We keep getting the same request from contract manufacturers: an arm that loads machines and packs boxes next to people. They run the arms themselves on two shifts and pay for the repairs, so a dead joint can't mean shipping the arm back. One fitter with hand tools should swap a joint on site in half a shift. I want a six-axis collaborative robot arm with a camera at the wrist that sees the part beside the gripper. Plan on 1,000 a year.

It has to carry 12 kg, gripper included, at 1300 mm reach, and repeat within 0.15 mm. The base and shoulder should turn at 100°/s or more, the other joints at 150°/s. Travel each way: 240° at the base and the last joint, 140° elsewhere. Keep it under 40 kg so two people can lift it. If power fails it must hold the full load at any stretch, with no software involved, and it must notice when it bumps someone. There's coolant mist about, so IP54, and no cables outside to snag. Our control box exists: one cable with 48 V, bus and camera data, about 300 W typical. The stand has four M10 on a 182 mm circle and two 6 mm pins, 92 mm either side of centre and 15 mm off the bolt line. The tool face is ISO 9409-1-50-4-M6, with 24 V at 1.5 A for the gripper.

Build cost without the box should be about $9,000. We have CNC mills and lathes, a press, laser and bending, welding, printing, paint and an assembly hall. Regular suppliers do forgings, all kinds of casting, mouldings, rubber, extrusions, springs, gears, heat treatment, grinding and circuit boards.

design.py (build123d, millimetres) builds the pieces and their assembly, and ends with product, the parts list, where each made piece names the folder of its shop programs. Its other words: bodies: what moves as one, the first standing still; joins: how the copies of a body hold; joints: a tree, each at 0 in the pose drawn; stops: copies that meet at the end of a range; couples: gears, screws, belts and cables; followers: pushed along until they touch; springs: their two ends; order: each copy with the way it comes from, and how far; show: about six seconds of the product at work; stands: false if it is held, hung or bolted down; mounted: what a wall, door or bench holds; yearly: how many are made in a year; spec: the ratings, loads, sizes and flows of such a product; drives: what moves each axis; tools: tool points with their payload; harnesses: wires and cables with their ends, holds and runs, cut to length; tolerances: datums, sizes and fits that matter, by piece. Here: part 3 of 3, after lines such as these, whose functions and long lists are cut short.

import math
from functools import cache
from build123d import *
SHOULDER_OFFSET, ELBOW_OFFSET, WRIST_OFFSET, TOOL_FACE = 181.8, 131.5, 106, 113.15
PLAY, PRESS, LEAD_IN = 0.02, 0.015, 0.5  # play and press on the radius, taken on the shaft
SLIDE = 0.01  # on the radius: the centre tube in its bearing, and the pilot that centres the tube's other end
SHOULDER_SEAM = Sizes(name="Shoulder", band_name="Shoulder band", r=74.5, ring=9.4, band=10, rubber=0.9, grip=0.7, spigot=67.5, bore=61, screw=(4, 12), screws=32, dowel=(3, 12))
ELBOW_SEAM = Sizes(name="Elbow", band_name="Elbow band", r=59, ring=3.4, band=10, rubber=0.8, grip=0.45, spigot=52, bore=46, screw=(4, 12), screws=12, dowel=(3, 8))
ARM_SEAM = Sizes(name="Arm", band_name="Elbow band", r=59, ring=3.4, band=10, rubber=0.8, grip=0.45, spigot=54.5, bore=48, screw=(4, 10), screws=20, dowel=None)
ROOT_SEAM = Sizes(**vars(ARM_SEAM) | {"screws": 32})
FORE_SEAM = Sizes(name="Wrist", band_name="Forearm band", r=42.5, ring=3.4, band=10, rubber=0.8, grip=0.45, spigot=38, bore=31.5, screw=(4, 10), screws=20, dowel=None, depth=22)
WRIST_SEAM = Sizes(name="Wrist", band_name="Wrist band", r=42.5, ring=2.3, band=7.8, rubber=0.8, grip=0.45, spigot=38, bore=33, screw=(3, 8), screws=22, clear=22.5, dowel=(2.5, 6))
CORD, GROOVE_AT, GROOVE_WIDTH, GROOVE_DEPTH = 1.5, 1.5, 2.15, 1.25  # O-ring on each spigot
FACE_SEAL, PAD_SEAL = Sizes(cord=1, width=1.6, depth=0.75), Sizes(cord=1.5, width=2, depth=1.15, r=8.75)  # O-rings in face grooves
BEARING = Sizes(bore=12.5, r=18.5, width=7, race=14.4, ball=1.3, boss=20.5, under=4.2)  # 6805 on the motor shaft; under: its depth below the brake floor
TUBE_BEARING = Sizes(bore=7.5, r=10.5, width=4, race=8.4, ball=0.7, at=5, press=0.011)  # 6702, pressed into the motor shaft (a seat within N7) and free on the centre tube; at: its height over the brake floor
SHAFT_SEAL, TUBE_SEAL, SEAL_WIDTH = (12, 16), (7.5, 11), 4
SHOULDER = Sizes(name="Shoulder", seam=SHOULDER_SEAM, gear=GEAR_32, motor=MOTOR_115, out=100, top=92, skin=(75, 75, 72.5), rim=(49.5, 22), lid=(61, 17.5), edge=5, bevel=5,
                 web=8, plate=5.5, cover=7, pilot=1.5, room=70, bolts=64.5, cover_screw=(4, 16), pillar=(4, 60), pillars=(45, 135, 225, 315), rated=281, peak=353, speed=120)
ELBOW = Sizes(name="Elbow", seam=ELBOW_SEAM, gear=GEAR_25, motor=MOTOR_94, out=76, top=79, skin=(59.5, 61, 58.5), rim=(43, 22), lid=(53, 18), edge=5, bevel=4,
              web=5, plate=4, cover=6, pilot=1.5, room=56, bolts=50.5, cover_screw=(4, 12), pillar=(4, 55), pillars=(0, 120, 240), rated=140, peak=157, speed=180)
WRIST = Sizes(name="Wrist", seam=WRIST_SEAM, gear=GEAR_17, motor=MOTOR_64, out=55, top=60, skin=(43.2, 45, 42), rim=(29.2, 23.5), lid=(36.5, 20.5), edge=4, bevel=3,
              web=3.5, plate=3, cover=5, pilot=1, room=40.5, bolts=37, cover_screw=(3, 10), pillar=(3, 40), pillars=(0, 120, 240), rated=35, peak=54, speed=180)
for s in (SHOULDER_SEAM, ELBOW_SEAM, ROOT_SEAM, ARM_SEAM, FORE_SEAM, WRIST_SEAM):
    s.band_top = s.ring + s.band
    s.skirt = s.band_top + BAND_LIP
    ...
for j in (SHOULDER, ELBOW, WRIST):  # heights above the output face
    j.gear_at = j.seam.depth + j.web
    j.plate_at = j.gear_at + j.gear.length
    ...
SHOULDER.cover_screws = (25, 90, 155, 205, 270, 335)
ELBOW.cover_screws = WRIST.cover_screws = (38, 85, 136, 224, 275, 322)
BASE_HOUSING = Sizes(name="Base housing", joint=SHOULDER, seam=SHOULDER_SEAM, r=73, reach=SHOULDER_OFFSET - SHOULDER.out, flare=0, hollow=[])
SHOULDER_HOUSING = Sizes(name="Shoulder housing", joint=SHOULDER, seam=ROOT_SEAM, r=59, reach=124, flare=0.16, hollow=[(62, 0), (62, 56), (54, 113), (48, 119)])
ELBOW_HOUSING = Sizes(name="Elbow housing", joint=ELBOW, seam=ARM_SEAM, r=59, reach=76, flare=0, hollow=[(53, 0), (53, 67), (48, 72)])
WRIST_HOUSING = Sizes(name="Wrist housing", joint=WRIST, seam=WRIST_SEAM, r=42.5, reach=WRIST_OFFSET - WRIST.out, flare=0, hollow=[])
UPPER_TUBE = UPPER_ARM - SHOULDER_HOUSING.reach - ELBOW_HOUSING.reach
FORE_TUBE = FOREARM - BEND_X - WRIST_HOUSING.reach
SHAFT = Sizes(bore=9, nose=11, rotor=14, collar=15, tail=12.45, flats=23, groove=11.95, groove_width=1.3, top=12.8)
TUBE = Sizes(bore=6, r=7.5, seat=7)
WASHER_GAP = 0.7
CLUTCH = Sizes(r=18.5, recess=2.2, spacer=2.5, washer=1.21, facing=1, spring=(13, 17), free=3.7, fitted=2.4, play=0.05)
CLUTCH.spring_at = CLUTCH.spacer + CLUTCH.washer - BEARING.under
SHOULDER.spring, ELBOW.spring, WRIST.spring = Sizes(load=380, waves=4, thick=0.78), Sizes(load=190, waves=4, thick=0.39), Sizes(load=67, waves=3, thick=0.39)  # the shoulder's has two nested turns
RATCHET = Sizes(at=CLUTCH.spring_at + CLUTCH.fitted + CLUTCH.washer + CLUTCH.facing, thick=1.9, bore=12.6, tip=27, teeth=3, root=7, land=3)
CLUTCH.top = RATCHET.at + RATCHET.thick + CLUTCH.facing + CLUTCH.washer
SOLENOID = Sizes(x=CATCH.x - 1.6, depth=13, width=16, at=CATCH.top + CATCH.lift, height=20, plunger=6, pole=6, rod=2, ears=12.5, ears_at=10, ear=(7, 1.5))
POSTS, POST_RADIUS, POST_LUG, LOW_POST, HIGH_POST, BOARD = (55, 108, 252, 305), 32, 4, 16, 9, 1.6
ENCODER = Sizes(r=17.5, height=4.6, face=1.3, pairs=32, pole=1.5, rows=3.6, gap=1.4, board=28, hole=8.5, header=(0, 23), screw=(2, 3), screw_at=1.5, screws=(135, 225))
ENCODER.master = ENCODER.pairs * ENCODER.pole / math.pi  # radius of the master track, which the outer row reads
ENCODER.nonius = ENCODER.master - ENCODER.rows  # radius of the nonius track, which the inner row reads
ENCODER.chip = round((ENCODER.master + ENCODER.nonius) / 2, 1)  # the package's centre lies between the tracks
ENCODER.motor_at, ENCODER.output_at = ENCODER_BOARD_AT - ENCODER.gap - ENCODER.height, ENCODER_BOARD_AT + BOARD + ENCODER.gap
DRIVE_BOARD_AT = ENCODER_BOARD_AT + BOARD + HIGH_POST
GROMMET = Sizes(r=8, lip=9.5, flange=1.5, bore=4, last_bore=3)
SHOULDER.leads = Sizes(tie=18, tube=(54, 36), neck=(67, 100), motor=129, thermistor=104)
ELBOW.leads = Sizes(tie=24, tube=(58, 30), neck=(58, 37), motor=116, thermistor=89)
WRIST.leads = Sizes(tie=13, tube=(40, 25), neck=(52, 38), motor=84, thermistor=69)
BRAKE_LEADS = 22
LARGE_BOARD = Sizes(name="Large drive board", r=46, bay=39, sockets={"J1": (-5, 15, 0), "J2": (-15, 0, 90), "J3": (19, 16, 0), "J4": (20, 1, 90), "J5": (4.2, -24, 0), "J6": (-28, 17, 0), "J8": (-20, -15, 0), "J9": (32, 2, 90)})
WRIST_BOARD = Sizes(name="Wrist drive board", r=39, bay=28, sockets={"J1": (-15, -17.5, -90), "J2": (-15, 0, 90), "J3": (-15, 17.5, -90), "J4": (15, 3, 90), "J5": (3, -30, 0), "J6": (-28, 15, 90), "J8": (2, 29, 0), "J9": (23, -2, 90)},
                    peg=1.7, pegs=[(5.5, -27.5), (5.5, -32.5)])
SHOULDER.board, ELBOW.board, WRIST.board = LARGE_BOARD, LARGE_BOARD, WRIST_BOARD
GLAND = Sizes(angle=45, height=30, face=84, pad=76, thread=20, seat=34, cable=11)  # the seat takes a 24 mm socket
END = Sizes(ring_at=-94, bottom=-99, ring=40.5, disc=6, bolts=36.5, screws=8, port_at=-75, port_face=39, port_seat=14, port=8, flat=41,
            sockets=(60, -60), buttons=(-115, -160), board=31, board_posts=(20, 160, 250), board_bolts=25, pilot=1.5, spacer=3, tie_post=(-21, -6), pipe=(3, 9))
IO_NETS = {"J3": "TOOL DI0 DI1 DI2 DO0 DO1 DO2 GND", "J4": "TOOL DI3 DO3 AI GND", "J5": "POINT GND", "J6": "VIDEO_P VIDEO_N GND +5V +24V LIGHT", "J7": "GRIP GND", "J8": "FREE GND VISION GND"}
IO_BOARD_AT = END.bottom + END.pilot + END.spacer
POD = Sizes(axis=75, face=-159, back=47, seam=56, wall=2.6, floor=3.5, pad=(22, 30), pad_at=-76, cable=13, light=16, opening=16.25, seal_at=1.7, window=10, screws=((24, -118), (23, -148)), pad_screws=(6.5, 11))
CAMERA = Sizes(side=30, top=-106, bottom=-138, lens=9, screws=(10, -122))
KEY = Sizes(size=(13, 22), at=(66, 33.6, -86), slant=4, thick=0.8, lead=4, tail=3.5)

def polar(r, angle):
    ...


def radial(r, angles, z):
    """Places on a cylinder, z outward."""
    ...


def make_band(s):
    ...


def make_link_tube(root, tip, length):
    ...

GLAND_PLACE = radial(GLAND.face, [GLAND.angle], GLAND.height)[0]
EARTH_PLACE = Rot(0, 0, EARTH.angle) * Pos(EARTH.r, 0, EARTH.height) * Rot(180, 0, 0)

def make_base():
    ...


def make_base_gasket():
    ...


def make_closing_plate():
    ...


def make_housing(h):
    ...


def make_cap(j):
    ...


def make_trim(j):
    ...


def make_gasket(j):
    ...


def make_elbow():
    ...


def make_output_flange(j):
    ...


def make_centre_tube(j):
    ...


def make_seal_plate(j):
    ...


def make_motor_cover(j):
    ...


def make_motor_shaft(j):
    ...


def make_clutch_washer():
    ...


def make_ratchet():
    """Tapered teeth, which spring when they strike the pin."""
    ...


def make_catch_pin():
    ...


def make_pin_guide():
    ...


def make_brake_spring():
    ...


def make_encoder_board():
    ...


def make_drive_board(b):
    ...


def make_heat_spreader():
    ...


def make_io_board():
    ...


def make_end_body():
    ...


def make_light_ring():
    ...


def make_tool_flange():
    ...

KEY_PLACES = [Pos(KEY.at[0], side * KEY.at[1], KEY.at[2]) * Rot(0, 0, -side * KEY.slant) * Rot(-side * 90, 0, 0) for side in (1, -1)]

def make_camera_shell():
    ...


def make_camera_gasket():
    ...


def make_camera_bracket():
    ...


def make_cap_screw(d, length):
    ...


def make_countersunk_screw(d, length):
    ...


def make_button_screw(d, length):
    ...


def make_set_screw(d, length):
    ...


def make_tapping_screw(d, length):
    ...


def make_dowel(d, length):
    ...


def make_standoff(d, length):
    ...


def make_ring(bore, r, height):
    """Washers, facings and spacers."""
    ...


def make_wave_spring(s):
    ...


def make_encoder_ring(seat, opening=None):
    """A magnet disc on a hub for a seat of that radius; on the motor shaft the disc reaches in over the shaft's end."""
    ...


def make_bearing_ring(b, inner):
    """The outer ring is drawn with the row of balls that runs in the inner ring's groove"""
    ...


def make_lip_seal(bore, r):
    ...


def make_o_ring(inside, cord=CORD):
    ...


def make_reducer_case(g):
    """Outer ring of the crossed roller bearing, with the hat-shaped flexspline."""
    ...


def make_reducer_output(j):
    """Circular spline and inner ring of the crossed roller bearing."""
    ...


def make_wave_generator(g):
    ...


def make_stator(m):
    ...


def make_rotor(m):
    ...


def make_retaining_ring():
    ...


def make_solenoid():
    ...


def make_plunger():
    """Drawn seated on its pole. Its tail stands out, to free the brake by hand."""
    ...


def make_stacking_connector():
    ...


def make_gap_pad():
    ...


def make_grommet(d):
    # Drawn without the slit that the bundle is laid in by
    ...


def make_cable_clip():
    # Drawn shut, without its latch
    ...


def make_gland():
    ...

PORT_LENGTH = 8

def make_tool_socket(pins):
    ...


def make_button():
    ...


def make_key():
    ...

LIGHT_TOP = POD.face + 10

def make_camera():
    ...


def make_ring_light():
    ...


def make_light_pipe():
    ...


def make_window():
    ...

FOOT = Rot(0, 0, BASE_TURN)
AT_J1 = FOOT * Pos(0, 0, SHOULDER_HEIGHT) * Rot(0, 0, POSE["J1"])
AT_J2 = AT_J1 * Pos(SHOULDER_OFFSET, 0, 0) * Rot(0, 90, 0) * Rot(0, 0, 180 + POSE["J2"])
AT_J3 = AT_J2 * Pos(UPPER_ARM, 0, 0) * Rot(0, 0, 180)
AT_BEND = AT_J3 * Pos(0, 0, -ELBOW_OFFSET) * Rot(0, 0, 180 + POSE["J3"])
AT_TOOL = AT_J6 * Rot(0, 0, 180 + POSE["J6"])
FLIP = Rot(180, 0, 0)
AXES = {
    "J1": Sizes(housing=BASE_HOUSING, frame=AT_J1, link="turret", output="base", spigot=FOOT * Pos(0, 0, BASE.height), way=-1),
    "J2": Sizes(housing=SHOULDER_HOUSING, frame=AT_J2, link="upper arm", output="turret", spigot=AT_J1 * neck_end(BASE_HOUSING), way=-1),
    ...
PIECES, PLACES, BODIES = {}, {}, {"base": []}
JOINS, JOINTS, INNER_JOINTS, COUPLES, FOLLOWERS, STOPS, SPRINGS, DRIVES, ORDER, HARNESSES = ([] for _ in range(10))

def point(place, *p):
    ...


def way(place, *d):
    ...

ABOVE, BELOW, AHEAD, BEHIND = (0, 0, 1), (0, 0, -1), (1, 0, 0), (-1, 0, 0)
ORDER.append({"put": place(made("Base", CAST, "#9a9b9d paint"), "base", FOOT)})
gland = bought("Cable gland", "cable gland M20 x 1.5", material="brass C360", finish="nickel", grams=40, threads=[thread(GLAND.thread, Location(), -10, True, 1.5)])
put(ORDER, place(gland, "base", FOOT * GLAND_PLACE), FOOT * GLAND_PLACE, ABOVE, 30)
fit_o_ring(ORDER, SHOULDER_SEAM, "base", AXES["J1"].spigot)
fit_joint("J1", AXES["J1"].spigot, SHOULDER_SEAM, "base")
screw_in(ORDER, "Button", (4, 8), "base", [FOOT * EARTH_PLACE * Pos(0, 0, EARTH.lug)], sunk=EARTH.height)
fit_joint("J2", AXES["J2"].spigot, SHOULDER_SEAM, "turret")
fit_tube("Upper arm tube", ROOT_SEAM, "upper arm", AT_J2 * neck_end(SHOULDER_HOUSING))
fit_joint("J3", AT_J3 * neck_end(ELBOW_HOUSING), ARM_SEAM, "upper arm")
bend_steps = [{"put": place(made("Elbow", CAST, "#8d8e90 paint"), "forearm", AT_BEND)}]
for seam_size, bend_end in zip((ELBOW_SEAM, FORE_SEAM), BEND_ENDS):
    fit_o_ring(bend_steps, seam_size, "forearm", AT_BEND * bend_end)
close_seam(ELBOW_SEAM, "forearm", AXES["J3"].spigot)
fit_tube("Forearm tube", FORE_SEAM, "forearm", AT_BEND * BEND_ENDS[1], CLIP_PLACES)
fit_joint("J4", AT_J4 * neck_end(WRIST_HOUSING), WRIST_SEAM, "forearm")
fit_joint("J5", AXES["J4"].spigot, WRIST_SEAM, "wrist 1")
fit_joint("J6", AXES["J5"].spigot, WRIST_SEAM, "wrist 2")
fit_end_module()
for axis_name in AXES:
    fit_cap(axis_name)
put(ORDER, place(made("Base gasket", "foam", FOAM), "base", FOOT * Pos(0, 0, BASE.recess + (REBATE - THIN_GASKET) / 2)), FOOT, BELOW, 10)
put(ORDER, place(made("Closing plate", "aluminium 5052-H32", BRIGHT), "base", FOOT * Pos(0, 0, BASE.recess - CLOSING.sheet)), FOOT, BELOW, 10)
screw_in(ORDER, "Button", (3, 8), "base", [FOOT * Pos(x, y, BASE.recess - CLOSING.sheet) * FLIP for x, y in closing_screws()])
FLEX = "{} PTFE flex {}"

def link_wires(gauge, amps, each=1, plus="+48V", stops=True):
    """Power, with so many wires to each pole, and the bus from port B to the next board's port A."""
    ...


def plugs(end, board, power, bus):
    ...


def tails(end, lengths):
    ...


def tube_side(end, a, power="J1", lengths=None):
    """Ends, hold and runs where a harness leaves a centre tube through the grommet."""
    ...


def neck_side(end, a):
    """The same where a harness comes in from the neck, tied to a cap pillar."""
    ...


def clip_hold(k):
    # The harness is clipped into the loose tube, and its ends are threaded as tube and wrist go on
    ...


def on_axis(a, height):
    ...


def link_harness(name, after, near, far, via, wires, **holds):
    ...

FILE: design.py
def joint_leads(axis, a):
    j = a.housing.joint
    lead = {"on": a.stator, "by": "lead", "at": point(a.floor, *polar(j.motor.r - 1.5, -12), j.stack_top + j.motor.turns / 2 + 0.7 - j.floor), "out": way(a.floor, *AHEAD), "row": way(a.floor, 0, 1, 0)}
    HARNESSES.append({"name": axis + " motor leads", "after": a.board, "ends": {"motor": lead, "drive": {"board": a.board, "ref": "J5"}}, "runs": [["motor", j.leads.motor, point(a.floor, j.board.bay + 5, -12, DRIVE_BOARD_AT + 8), "drive"]],
                      "wires": [[net, f"motor.{k}", f"drive.{k}", f"{j.motor.wire} PTFE {colour}", j.amps] for k, net, colour in ((1, "U", "red"), (2, "V", "white"), (3, "W", "black"))]})
    lead = lead | {"at": point(a.floor, *polar(j.motor.r - 1.5, 0), j.stack_top + j.motor.turns / 2 + 0.7 - j.floor)}
    HARNESSES.append({"name": axis + " thermistor leads", "after": a.board, "ends": {"motor": lead, "drive": {"board": a.board, "ref": "J9"}}, "runs": [["motor", j.leads.thermistor, "drive"]],
                      "wires": [[net, f"motor.{k}", f"drive.{k}", "AWG28 PTFE white", 0.01] for k, net in ((1, "HEAT"), (2, "GND"))]})
    lead = {"on": a.solenoid, "by": "lead", "at": point(a.floor, SOLENOID.x, 6, SOLENOID.at + SOLENOID.height), "out": way(a.floor, *ABOVE), "row": way(a.floor, *AHEAD)}
    HARNESSES.append({"name": axis + " brake leads", "after": a.board, "ends": {"coil": lead, "drive": {"board": a.board, "ref": "J6"}}, "runs": [["coil", BRAKE_LEADS, "drive"]],
                      "wires": [[net, f"coil.{k}", f"drive.{k}", "AWG28 PTFE " + colour, 0.1] for k, net, colour in ((1, "STOP_A", "red"), (2, "BRAKE", "blue"))]})


def io_leads(name, after, ref, units, holds, runs):
    """The leads of bought units, gathered in one plug; each unit takes the next pins. The tool sockets' crimped ends are pushed into their housings outside the body."""
    pins, colours = enumerate(IO_NETS[ref].split(), 1), {"+": "red", "T": "red", "G": "black", "D": "blue"}
    gauge, supply = ("AWG26", 1.5) if "TOOL" in IO_NETS[ref] else ("AWG28", 0.6)
    ends = {key: {"on": copy, "by": "lead" if "with leads" in PIECES[copy[:-2]]["bought"] else "solder", "at": point(AT_TOOL * spot, 0, 0, 0), "out": way(AT_TOOL * spot, *ABOVE)} for key, copy, spot, _ in units}
    wires = [[net, f"{key}.{k + 1}", f"io.{pin}", f"{gauge} PTFE " + colours.get(net[0], "white"), supply if net in ("TOOL", "+5V", "GND") else 0.2] for key, *_, count in units for k, (pin, net) in zip(range(count), pins)]
    HARNESSES.append({"name": name, "after": after, "ends": ends | {"io": {"board": "IO board-1", "ref": ref, "fitted_in_place": "TOOL" in IO_NETS[ref], "keyed": "label"}}, "holds": holds, "runs": runs, "wires": wires})


def breakout(spot, along):
    return {"at": point(AT_TOOL, *spot), "along": way(AT_TOOL, *along), "body": "end module"}


J1, J2, J3, J4, J5, J6 = AXES.values()
INLET, CORES = FOOT * GLAND_PLACE, {"AWG16": 1.35, "AWG20": 0.53, "AWG28": 0.08}
inlet_ends, inlet_hold, inlet_runs = tube_side("b", J1)
inlet_wires = [[net.split(">")[-1], f"jacket.{k}", *rest] for k, (net, _, *rest) in enumerate(link_wires("AWG20", 12, 2), 1)]
inlet_wires.append(["PE", f"jacket.{len(inlet_wires) + 1}", "earth.1", FLEX.format("AWG16", "green-yellow"), 0])
HARNESSES.append({
    "name": "Arm cable", "after": J1.band,
    "ends": inlet_ends | {"box": {"by": "open", "at": point(INLET, 0, 0, 70), "out": way(INLET, *BELOW)}, "jacket": {"by": "strip", "at": point(INLET, 0, 0, -35), "along": way(INLET, *BELOW)},
                          "earth": {"on": "Base-1", "by": "ring M4", "at": point(FOOT * EARTH_PLACE, 0, 0, 0), "out": way(FOOT * EARTH_PLACE, *BEHIND), "row": way(FOOT * EARTH_PLACE, *ABOVE)}},
    "holds": inlet_hold | {"gland": {"by": "Cable gland-1", "at": point(INLET, 0, 0, 8), "along": way(INLET, *BELOW)}},
    "runs": [["box", 62, "gland", 43, "jacket"], {"via": ["jacket", 234, on_axis(J1, 15), on_axis(J1, 100), "b"], "cover": "braid"}, ["jacket", 95, "earth"], *inlet_runs],
    "cables": [{"kind": "4x0.53 + 1x1.35 + 8x0.08 screened PTFE robot cable", "d": GLAND.cable, "from": "box", "to": "jacket",
                "cores": [[net, str(k), str(k), f"{size.split()[-1]} {CORES[size.split()[0]]} mm2", amps] for k, (net, _, _, size, amps) in enumerate(inlet_wires, 1)]}],
    "wires": inlet_wires})

link_harness("J1 to J2", J2.band, neck_side("a", J1), tube_side("b", J2), [242, point(AT_J1, 68, 22, 38), on_axis(J2, 8), on_axis(J2, 100)], link_wires("AWG16", 12))
link_harness("Upper arm", J3.band, neck_side("a", J2), neck_side("b", J3), [580, point(AT_J2, 140, 15, 10), point(AT_J3, 100, 5, 20)], link_wires("AWG16", 12))
link_harness("Forearm", J4.band, tube_side("a", J3, "J8"), neck_side("b", J4), [295, on_axis(J3, 80), on_axis(J3, 10), point(AT_BEND, 15, 0, 5), "elbow", 338, "wrist", 72],
             link_wires("AWG18", 10, plus="FUSED>+48V"), elbow=clip_hold(0), wrist=clip_hold(1))
link_harness("J4 to J5", J5.band, tube_side("a", J4), neck_side("b", J5), [130, on_axis(J4, 60), on_axis(J4, 8), point(J5.floor, 52, 5, -4)], link_wires("AWG22", 7.2, 2))
link_harness("J5 to J6", J6.band, tube_side("a", J5), neck_side("b", J6), [130, on_axis(J5, 60), on_axis(J5, 8), point(J6.floor, 52, 5, -4)], link_wires("AWG22", 4.2, 2))
# A loop in the end module eases the last joint's twist, and ends at a post on the tool flange
io_tie = {"tie": END.post, "after": END.post, "at": point(AT_TOOL, END.tie_post[0] + 5, END.tie_post[1], IO_BOARD_AT + 7.5), "along": way(AT_TOOL, 0, 1, -1)}
io_side = plugs("b", "IO board-1", "J1", "J2"), {"b": io_tie}, tails("b", (35, 35))
link_harness("J6 to end module", J6.band, tube_side("a", J6, "J8", (43, 25)), io_side, [174, on_axis(J6, 60), on_axis(J6, 5), point(AT_TOOL, 8, -12, -68), point(AT_TOOL, -10, -22, -78)],
             link_wires("AWG26", 1.2, plus="FUSED>+48V", stops=False))
for axis_name, axis_parts in AXES.items():
    joint_leads(axis_name, axis_parts)
KEY_BACK = FLIP * Pos(0, 0, KEY.tail)
PORT_BACKS = [p * FLIP for p in radial(END.port_face - PORT_LENGTH, END.sockets + END.buttons, END.port_at)]
for count, socket, back in zip((8, 5), ("J3", "J4"), PORT_BACKS):
    io_leads(f"Tool socket {count} pin leads", "Push button-2", socket, [("socket", f"Tool socket {count} pin-1", back, count)], {}, [["socket", 75, "io"]])
for count, (socket, back) in enumerate(zip(("J5", "J7"), PORT_BACKS[2:]), 1):
    io_leads(f"Button {count} leads", "Push button-2", socket, [("button", f"Push button-{count}", back, 2)], {}, [["button", 75, "io"]])
io_leads("Camera leads", "@camera", "J6",
         [("camera", "Camera-1", Pos(POD.axis + 8, 0, CAMERA.top), 4), ("light", "Ring light-1", Pos(POD.axis, POD.light, LIGHT_TOP - 3) * Rot(-90, 0, 0), 2)],
         {"fork": breakout((POD.seam, 0, POD.pad_at - 2), AHEAD)},
         [["io", 90, point(AT_TOOL, END.flat, 0, POD.pad_at - 2), "fork"], ["fork", 45, "camera"], ["fork", 94, point(AT_TOOL, POD.axis, 18, CAMERA.screws[1]), "light"]])
io_leads("Key leads", "@camera", "J8",
         [("free", "Membrane key-1", KEY_PLACES[0] * KEY_BACK, 2), ("vision", "Membrane key-2", KEY_PLACES[1] * KEY_BACK, 2)],
         {"fork": breakout((POD.seam, 0, POD.pad_at + 2), AHEAD)},
         [["io", 90, point(AT_TOOL, END.flat, 0, POD.pad_at + 2), "fork"], ["fork", 41, "free"], ["fork", 41, "vision"]])


def held_to(size, r, z):
    """The band of the round seat of that radius and height."""
    return {"features": [{"at": [round(r, 3), 0, round(z, 2)], "size": size}]}


# Press seats that are fine-turned closer than the shop's usual bands
TOLERANCES = {h.name: held_to("H6", h.joint.gear.r, h.joint.plate_at - h.joint.out) for h in (BASE_HOUSING, SHOULDER_HOUSING, ELBOW_HOUSING, WRIST_HOUSING)}
for j in (SHOULDER, ELBOW, WRIST):
    TOLERANCES[f"{j.name} seal plate"] = held_to("js6", j.gear.r + PRESS, j.plate_at + j.plate / 2)
    TOLERANCES[f"{j.name} output flange"] = held_to("H6", TUBE.seat, j.gear_at - j.web / 2)
    TOLERANCES[f"{j.name} motor shaft"] = held_to("H6", TUBE_BEARING.r - TUBE_BEARING.press, j.floor + TUBE_BEARING.at + TUBE_BEARING.width / 2)


def copies(name, piece):
    return [spot * piece for spot in PLACES[name]]


if __name__ == "__main__":
    assembly = Compound(children=[
        *copies("Base", make_base()),  # Base
        *copies("Cable gland", make_gland()),  # Cable gland
        *copies("Shoulder O-ring", make_o_ring(SHOULDER_SEAM.spigot - GROOVE_DEPTH)),  # Shoulder O-ring
        *copies("Base housing", make_housing(BASE_HOUSING)),  # Base housing
        *copies("Shoulder stator", make_stator(SHOULDER.motor)),  # Shoulder stator
        *copies("Shoulder motor cover", make_motor_cover(SHOULDER)),  # Shoulder motor cover
        *copies("Wave washer", make_ring(15.5, 18.3, WASHER_GAP + 0.1)),  # Wave washer
        *copies("Shoulder motor shaft", make_motor_shaft(SHOULDER)),  # Shoulder motor shaft
        *copies("Shoulder rotor", make_rotor(SHOULDER.motor)),  # Shoulder rotor
        *copies("Bearing inner ring", make_bearing_ring(BEARING, inner=True)),  # Bearing inner ring
        *copies("Bearing outer ring", make_bearing_ring(BEARING, inner=False)),  # Bearing outer ring
        *copies("Shoulder seal plate", make_seal_plate(SHOULDER)),  # Shoulder seal plate
        *copies("Shaft seal", make_lip_seal(*SHAFT_SEAL)),  # Shaft seal
        *copies("Shoulder reducer case", make_reducer_case(SHOULDER.gear)),  # Shoulder reducer case
        *copies("Shoulder reducer output", make_reducer_output(SHOULDER)),  # Shoulder reducer output
        *copies("Shoulder wave generator", make_wave_generator(SHOULDER.gear)),  # Shoulder wave generator
        *copies("Tube seal", make_lip_seal(*TUBE_SEAL)),  # Tube seal
        *copies("Tube bearing inner ring", make_bearing_ring(TUBE_BEARING, inner=True)),  # Tube bearing inner ring
        *copies("Tube bearing outer ring", make_bearing_ring(TUBE_BEARING, inner=False)),  # Tube bearing outer ring
        *copies("Shoulder output flange", make_output_flange(SHOULDER)),  # Shoulder output flange
        *copies("Shoulder centre tube", make_centre_tube(SHOULDER)),  # Shoulder centre tube
        *copies("Shoulder flange O-ring", make_o_ring(SHOULDER.gear.seals[0] - FACE_SEAL.cord / 2, FACE_SEAL.cord)),  # Shoulder flange O-ring
        *copies("Shoulder plate O-ring", make_o_ring(SHOULDER.gear.seals[1] - FACE_SEAL.cord / 2, FACE_SEAL.cord)),  # Shoulder plate O-ring
        *copies("Shoulder running seal", make_lip_seal(SHOULDER.track, SHOULDER.mouth)),  # Shoulder running seal
        *copies("Shoulder clutch spring", make_wave_spring(SHOULDER.spring)),  # Shoulder clutch spring
        *copies("Brake spring", make_brake_spring()),  # Brake spring
        *copies("Ratchet", make_ratchet()),  # Ratchet
        *copies("Clutch spacer", make_ring(BEARING.bore + CLUTCH.play, SHAFT.rotor, CLUTCH.spacer)),  # Clutch spacer
        *copies("Clutch washer", make_clutch_washer()),  # Clutch washer
        *copies("Friction facing", make_ring(RATCHET.bore, CLUTCH.r, CLUTCH.facing)),  # Friction facing
        *copies("Pin guide", make_pin_guide()),  # Pin guide
        *copies("Catch pin", make_catch_pin()),  # Catch pin
        *copies("Retaining ring", make_retaining_ring()),  # Retaining ring
        *copies("Solenoid", make_solenoid()),  # Solenoid
        *copies("Solenoid plunger", make_plunger()),  # Solenoid plunger
        *copies("Motor encoder ring", make_encoder_ring(SHAFT.tail, SHAFT.bore)),  # Motor encoder ring
        *copies("Encoder board", make_encoder_board()),  # Encoder board
        *copies("Stacking connector", make_stacking_connector()),  # Stacking connector
        *copies("Output encoder ring", make_encoder_ring(TUBE.seat - SLIDE)),  # Output encoder ring
        *copies("Spacer 9 mm", make_ring(1.6, 3, HIGH_POST)),  # Spacer 9 mm
        *copies("Heat spreader", make_heat_spreader()),  # Heat spreader
        *copies("Gap pad", make_gap_pad()),  # Gap pad
        *copies("Large drive board", make_drive_board(LARGE_BOARD)),  # Large drive board
        *copies("Grommet 3 mm", make_grommet(GROMMET.last_bore)),  # Grommet 3 mm
        *copies("Grommet 4 mm", make_grommet(GROMMET.bore)),  # Grommet 4 mm
        *copies("Shoulder band", make_band(SHOULDER_SEAM)),  # Shoulder band
        *copies("Shoulder housing", make_housing(SHOULDER_HOUSING)),  # Shoulder housing
        *copies("Arm O-ring", make_o_ring(ARM_SEAM.spigot - GROOVE_DEPTH)),  # Arm O-ring
        *copies("Upper arm tube", make_link_tube(ROOT_SEAM, ARM_SEAM, UPPER_TUBE)),  # Upper arm tube
        *copies("Elbow band", make_band(ELBOW_SEAM)),  # Elbow band
        *copies("Elbow housing", make_housing(ELBOW_HOUSING)),  # Elbow housing
        *copies("Elbow stator", make_stator(ELBOW.motor)),  # Elbow stator
        *copies("Elbow motor cover", make_motor_cover(ELBOW)),  # Elbow motor cover
        *copies("Elbow motor shaft", make_motor_shaft(ELBOW)),  # Elbow motor shaft
        *copies("Elbow rotor", make_rotor(ELBOW.motor)),  # Elbow rotor
        *copies("Elbow seal plate", make_seal_plate(ELBOW)),  # Elbow seal plate
        *copies("Elbow reducer case", make_reducer_case(ELBOW.gear)),  # Elbow reducer case
        *copies("Elbow reducer output", make_reducer_output(ELBOW)),  # Elbow reducer output
        *copies("Elbow wave generator", make_wave_generator(ELBOW.gear)),  # Elbow wave generator
        *copies("Elbow output flange", make_output_flange(ELBOW)),  # Elbow output flange
        *copies("Elbow centre tube", make_centre_tube(ELBOW)),  # Elbow centre tube
        *copies("Elbow flange O-ring", make_o_ring(ELBOW.gear.seals[0] - FACE_SEAL.cord / 2, FACE_SEAL.cord)),  # Elbow flange O-ring
        *copies("Elbow plate O-ring", make_o_ring(ELBOW.gear.seals[1] - FACE_SEAL.cord / 2, FACE_SEAL.cord)),  # Elbow plate O-ring
        *copies("Elbow running seal", make_lip_seal(ELBOW.track, ELBOW.mouth)),  # Elbow running seal
        *copies("Elbow clutch spring", make_wave_spring(ELBOW.spring)),  # Elbow clutch spring
        *copies("Elbow", make_elbow()),  # Elbow
        *copies("Elbow O-ring", make_o_ring(ELBOW_SEAM.spigot - GROOVE_DEPTH)),  # Elbow O-ring
        *copies("Wrist O-ring", make_o_ring(WRIST_SEAM.spigot - GROOVE_DEPTH)),  # Wrist O-ring
        *copies("Forearm tube", make_link_tube(FORE_SEAM, WRIST_SEAM, FORE_TUBE)),  # Forearm tube
        *copies("Cable clip", make_cable_clip()),  # Cable clip
        *copies("Wrist band", make_band(WRIST_SEAM)),  # Wrist band
        *copies("Forearm band", make_band(FORE_SEAM)),  # Forearm band
        *copies("Wrist housing", make_housing(WRIST_HOUSING)),  # Wrist housing
        *copies("Wrist stator", make_stator(WRIST.motor)),  # Wrist stator
        *copies("Wrist motor cover", make_motor_cover(WRIST)),  # Wrist motor cover
        *copies("Wrist motor shaft", make_motor_shaft(WRIST)),  # Wrist motor shaft
        *copies("Wrist rotor", make_rotor(WRIST.motor)),  # Wrist rotor
        *copies("Wrist seal plate", make_seal_plate(WRIST)),  # Wrist seal plate
        *copies("Wrist reducer case", make_reducer_case(WRIST.gear)),  # Wrist reducer case
        *copies("Wrist reducer output", make_reducer_output(WRIST)),  # Wrist reducer output
        *copies("Wrist wave generator", make_wave_generator(WRIST.gear)),  # Wrist wave generator
        *copies("Wrist output flange", make_output_flange(WRIST)),  # Wrist output flange
        *copies("Wrist centre tube", make_centre_tube(WRIST)),  # Wrist centre tube
        *copies("Wrist flange O-ring", make_o_ring(WRIST.gear.seals[0] - FACE_SEAL.cord / 2, FACE_SEAL.cord)),  # Wrist flange O-ring
        *copies("Wrist plate O-ring", make_o_ring(WRIST.gear.seals[1] - FACE_SEAL.cord / 2, FACE_SEAL.cord)),  # Wrist plate O-ring
        *copies("Wrist running seal", make_lip_seal(WRIST.track, WRIST.mouth)),  # Wrist running seal
        *copies("Wrist clutch spring", make_wave_spring(WRIST.spring)),  # Wrist clutch spring
        *copies("Wrist drive board", make_drive_board(WRIST_BOARD)),  # Wrist drive board
        *copies("Tool flange", make_tool_flange()),  # Tool flange
        *copies("Spacer 3 mm", make_ring(1.6, 3, END.spacer)),  # Spacer 3 mm
        *copies("IO board", make_io_board()),  # IO board
        *copies("Light ring", make_light_ring()),  # Light ring
        *copies("Light pipe", make_light_pipe()),  # Light pipe
        *copies("End body", make_end_body()),  # End body
        *copies("Tool socket 8 pin", make_tool_socket(8)),  # Tool socket 8 pin
        *copies("Tool socket 5 pin", make_tool_socket(5)),  # Tool socket 5 pin
        *copies("Push button", make_button()),  # Push button
        *copies("Camera bracket", make_camera_bracket()),  # Camera bracket
        *copies("Camera", make_camera()),  # Camera
        *copies("Ring light", make_ring_light()),  # Ring light
        *copies("Window", make_window()),  # Window
        *copies("Camera shell", make_camera_shell()),  # Camera shell
        *copies("Membrane key", make_key()),  # Membrane key
        *copies("Shoulder gasket", make_gasket(SHOULDER)),  # Shoulder gasket
        *copies("Shoulder cap", make_cap(SHOULDER)),  # Shoulder cap
        *copies("Shoulder trim", make_trim(SHOULDER)),  # Shoulder trim
        *copies("Elbow gasket", make_gasket(ELBOW)),  # Elbow gasket
        *copies("Elbow cap", make_cap(ELBOW)),  # Elbow cap
        *copies("Elbow trim", make_trim(ELBOW)),  # Elbow trim
        *copies("Wrist gasket", make_gasket(WRIST)),  # Wrist gasket
        *copies("Wrist cap", make_cap(WRIST)),  # Wrist cap
        *copies("Wrist trim", make_trim(WRIST)),  # Wrist trim
        *copies("Closing plate", make_closing_plate()),  # Closing plate
        *copies("Base gasket", make_base_gasket()),  # Base gasket
        *copies("Camera gasket", make_camera_gasket()),  # Camera gasket
        *copies("Light O-ring", make_o_ring(POD.opening - GROOVE_DEPTH)),  # Light O-ring
        *copies("Bracket O-ring", make_o_ring(PAD_SEAL.r - PAD_SEAL.cord / 2, PAD_SEAL.cord)),  # Bracket O-ring
        *copies("Button screw M3x10", make_button_screw(3, 10)),  # Button screw M3x10
        *copies("Button screw M3x16", make_button_screw(3, 16)),  # Button screw M3x16
        *copies("Button screw M3x18", make_button_screw(3, 18)),  # Button screw M3x18
        *copies("Button screw M3x6", make_button_screw(3, 6)),  # Button screw M3x6
        *copies("Button screw M3x8", make_button_screw(3, 8)),  # Button screw M3x8
        *copies("Button screw M4x8", make_button_screw(4, 8)),  # Button screw M4x8
        *copies("Cap screw M3x10", make_cap_screw(3, 10)),  # Cap screw M3x10
        *copies("Cap screw M3x16", make_cap_screw(3, 16)),  # Cap screw M3x16
        *copies("Cap screw M3x30", make_cap_screw(3, 30)),  # Cap screw M3x30
        *copies("Cap screw M4x12", make_cap_screw(4, 12)),  # Cap screw M4x12
        *copies("Cap screw M4x16", make_cap_screw(4, 16)),  # Cap screw M4x16
        *copies("Cap screw M4x35", make_cap_screw(4, 35)),  # Cap screw M4x35
        *copies("Cap screw M5x16", make_cap_screw(5, 16)),  # Cap screw M5x16
        *copies("Cap screw M5x45", make_cap_screw(5, 45)),  # Cap screw M5x45
        *copies("Countersunk screw M3x8", make_countersunk_screw(3, 8)),  # Countersunk screw M3x8
        *copies("Countersunk screw M4x10", make_countersunk_screw(4, 10)),  # Countersunk screw M4x10
        *copies("Countersunk screw M4x12", make_countersunk_screw(4, 12)),  # Countersunk screw M4x12
        *copies("Dowel 2.5x6", make_dowel(2.5, 6)),  # Dowel 2.5x6
        *copies("Dowel 3x12", make_dowel(3, 12)),  # Dowel 3x12
        *copies("Dowel 3x8", make_dowel(3, 8)),  # Dowel 3x8
        *copies("Set screw M2x3", make_set_screw(*ENCODER.screw)),  # Set screw M2x3
        *copies("Standoff M3x10", make_standoff(3, 10)),  # Standoff M3x10
        *copies("Standoff M3x16", make_standoff(3, LOW_POST)),  # Standoff M3x16
        *copies("Standoff M3x40", make_standoff(3, 40)),  # Standoff M3x40
        *copies("Standoff M4x55", make_standoff(4, 55)),  # Standoff M4x55
        *copies("Standoff M4x60", make_standoff(4, 60)),  # Standoff M4x60
        *copies("Tapping screw 2.9x16", make_tapping_screw(2.9, 16)),  # Tapping screw 2.9x16
    ])

product = {
    "name": "Six-axis collaborative arm with wrist camera, 12 kg, 1300 mm",
    "yearly": 1000,
    "pieces": PIECES,
    "bodies": BODIES,
    "joins": JOINS,
    "joints": JOINTS + INNER_JOINTS,
    "stops": STOPS,
    "couples": COUPLES,
    "followers": FOLLOWERS,
    "springs": SPRINGS,
    "drives": DRIVES,
    "harnesses": HARNESSES,
    "order": ORDER,
    "tolerances": TOLERANCES,
    # At full stretch the whole payload is allowed only with its centre at the flange; the controller lowers it as the centre moves out
    "tools": [{"on": "Tool flange-1", "at": point(AT_TOOL, 0, 0, -TOOL_FACE), "payload_kg": 12}],
    "show": [
        {"move": {"J1": 20, "J2": -40, "J3": 30, "J4": -14, "J5": -7, "J6": -41}, "seconds": 1.2},
        {"move": {"J1": 20, "J2": -56, "J3": 21, "J4": -39, "J5": -7, "J6": 49}, "seconds": 0.8},
        {"move": {"J1": 20, "J2": -25, "J3": 50, "J4": 21, "J5": -7, "J6": 49}, "seconds": 0.8},
        {"move": {"J1": 130, "J2": -60, "J3": 85, "J4": 21, "J5": 83, "J6": -230}, "seconds": 1.8},
        {"move": {"J1": 0, "J2": 0, "J3": 0, "J4": 0, "J5": 0, "J6": 0}, "seconds": 1.8}],
    "stands": False,
    "mounted": ["Base-1"],
    "spec": {"grams": 32800, "volts": 48, "watts": 300, "ip": 54, "mates": [["Base-1", "PCD 182"], ["Tool flange-1", "PCD 50"]],
             "loads": [{"on": "Tool flange-1", "newtons": 118, "way": [0, 0, -1], "at": point(AT_TOOL, 0, 0, -TOOL_FACE)}]},
}
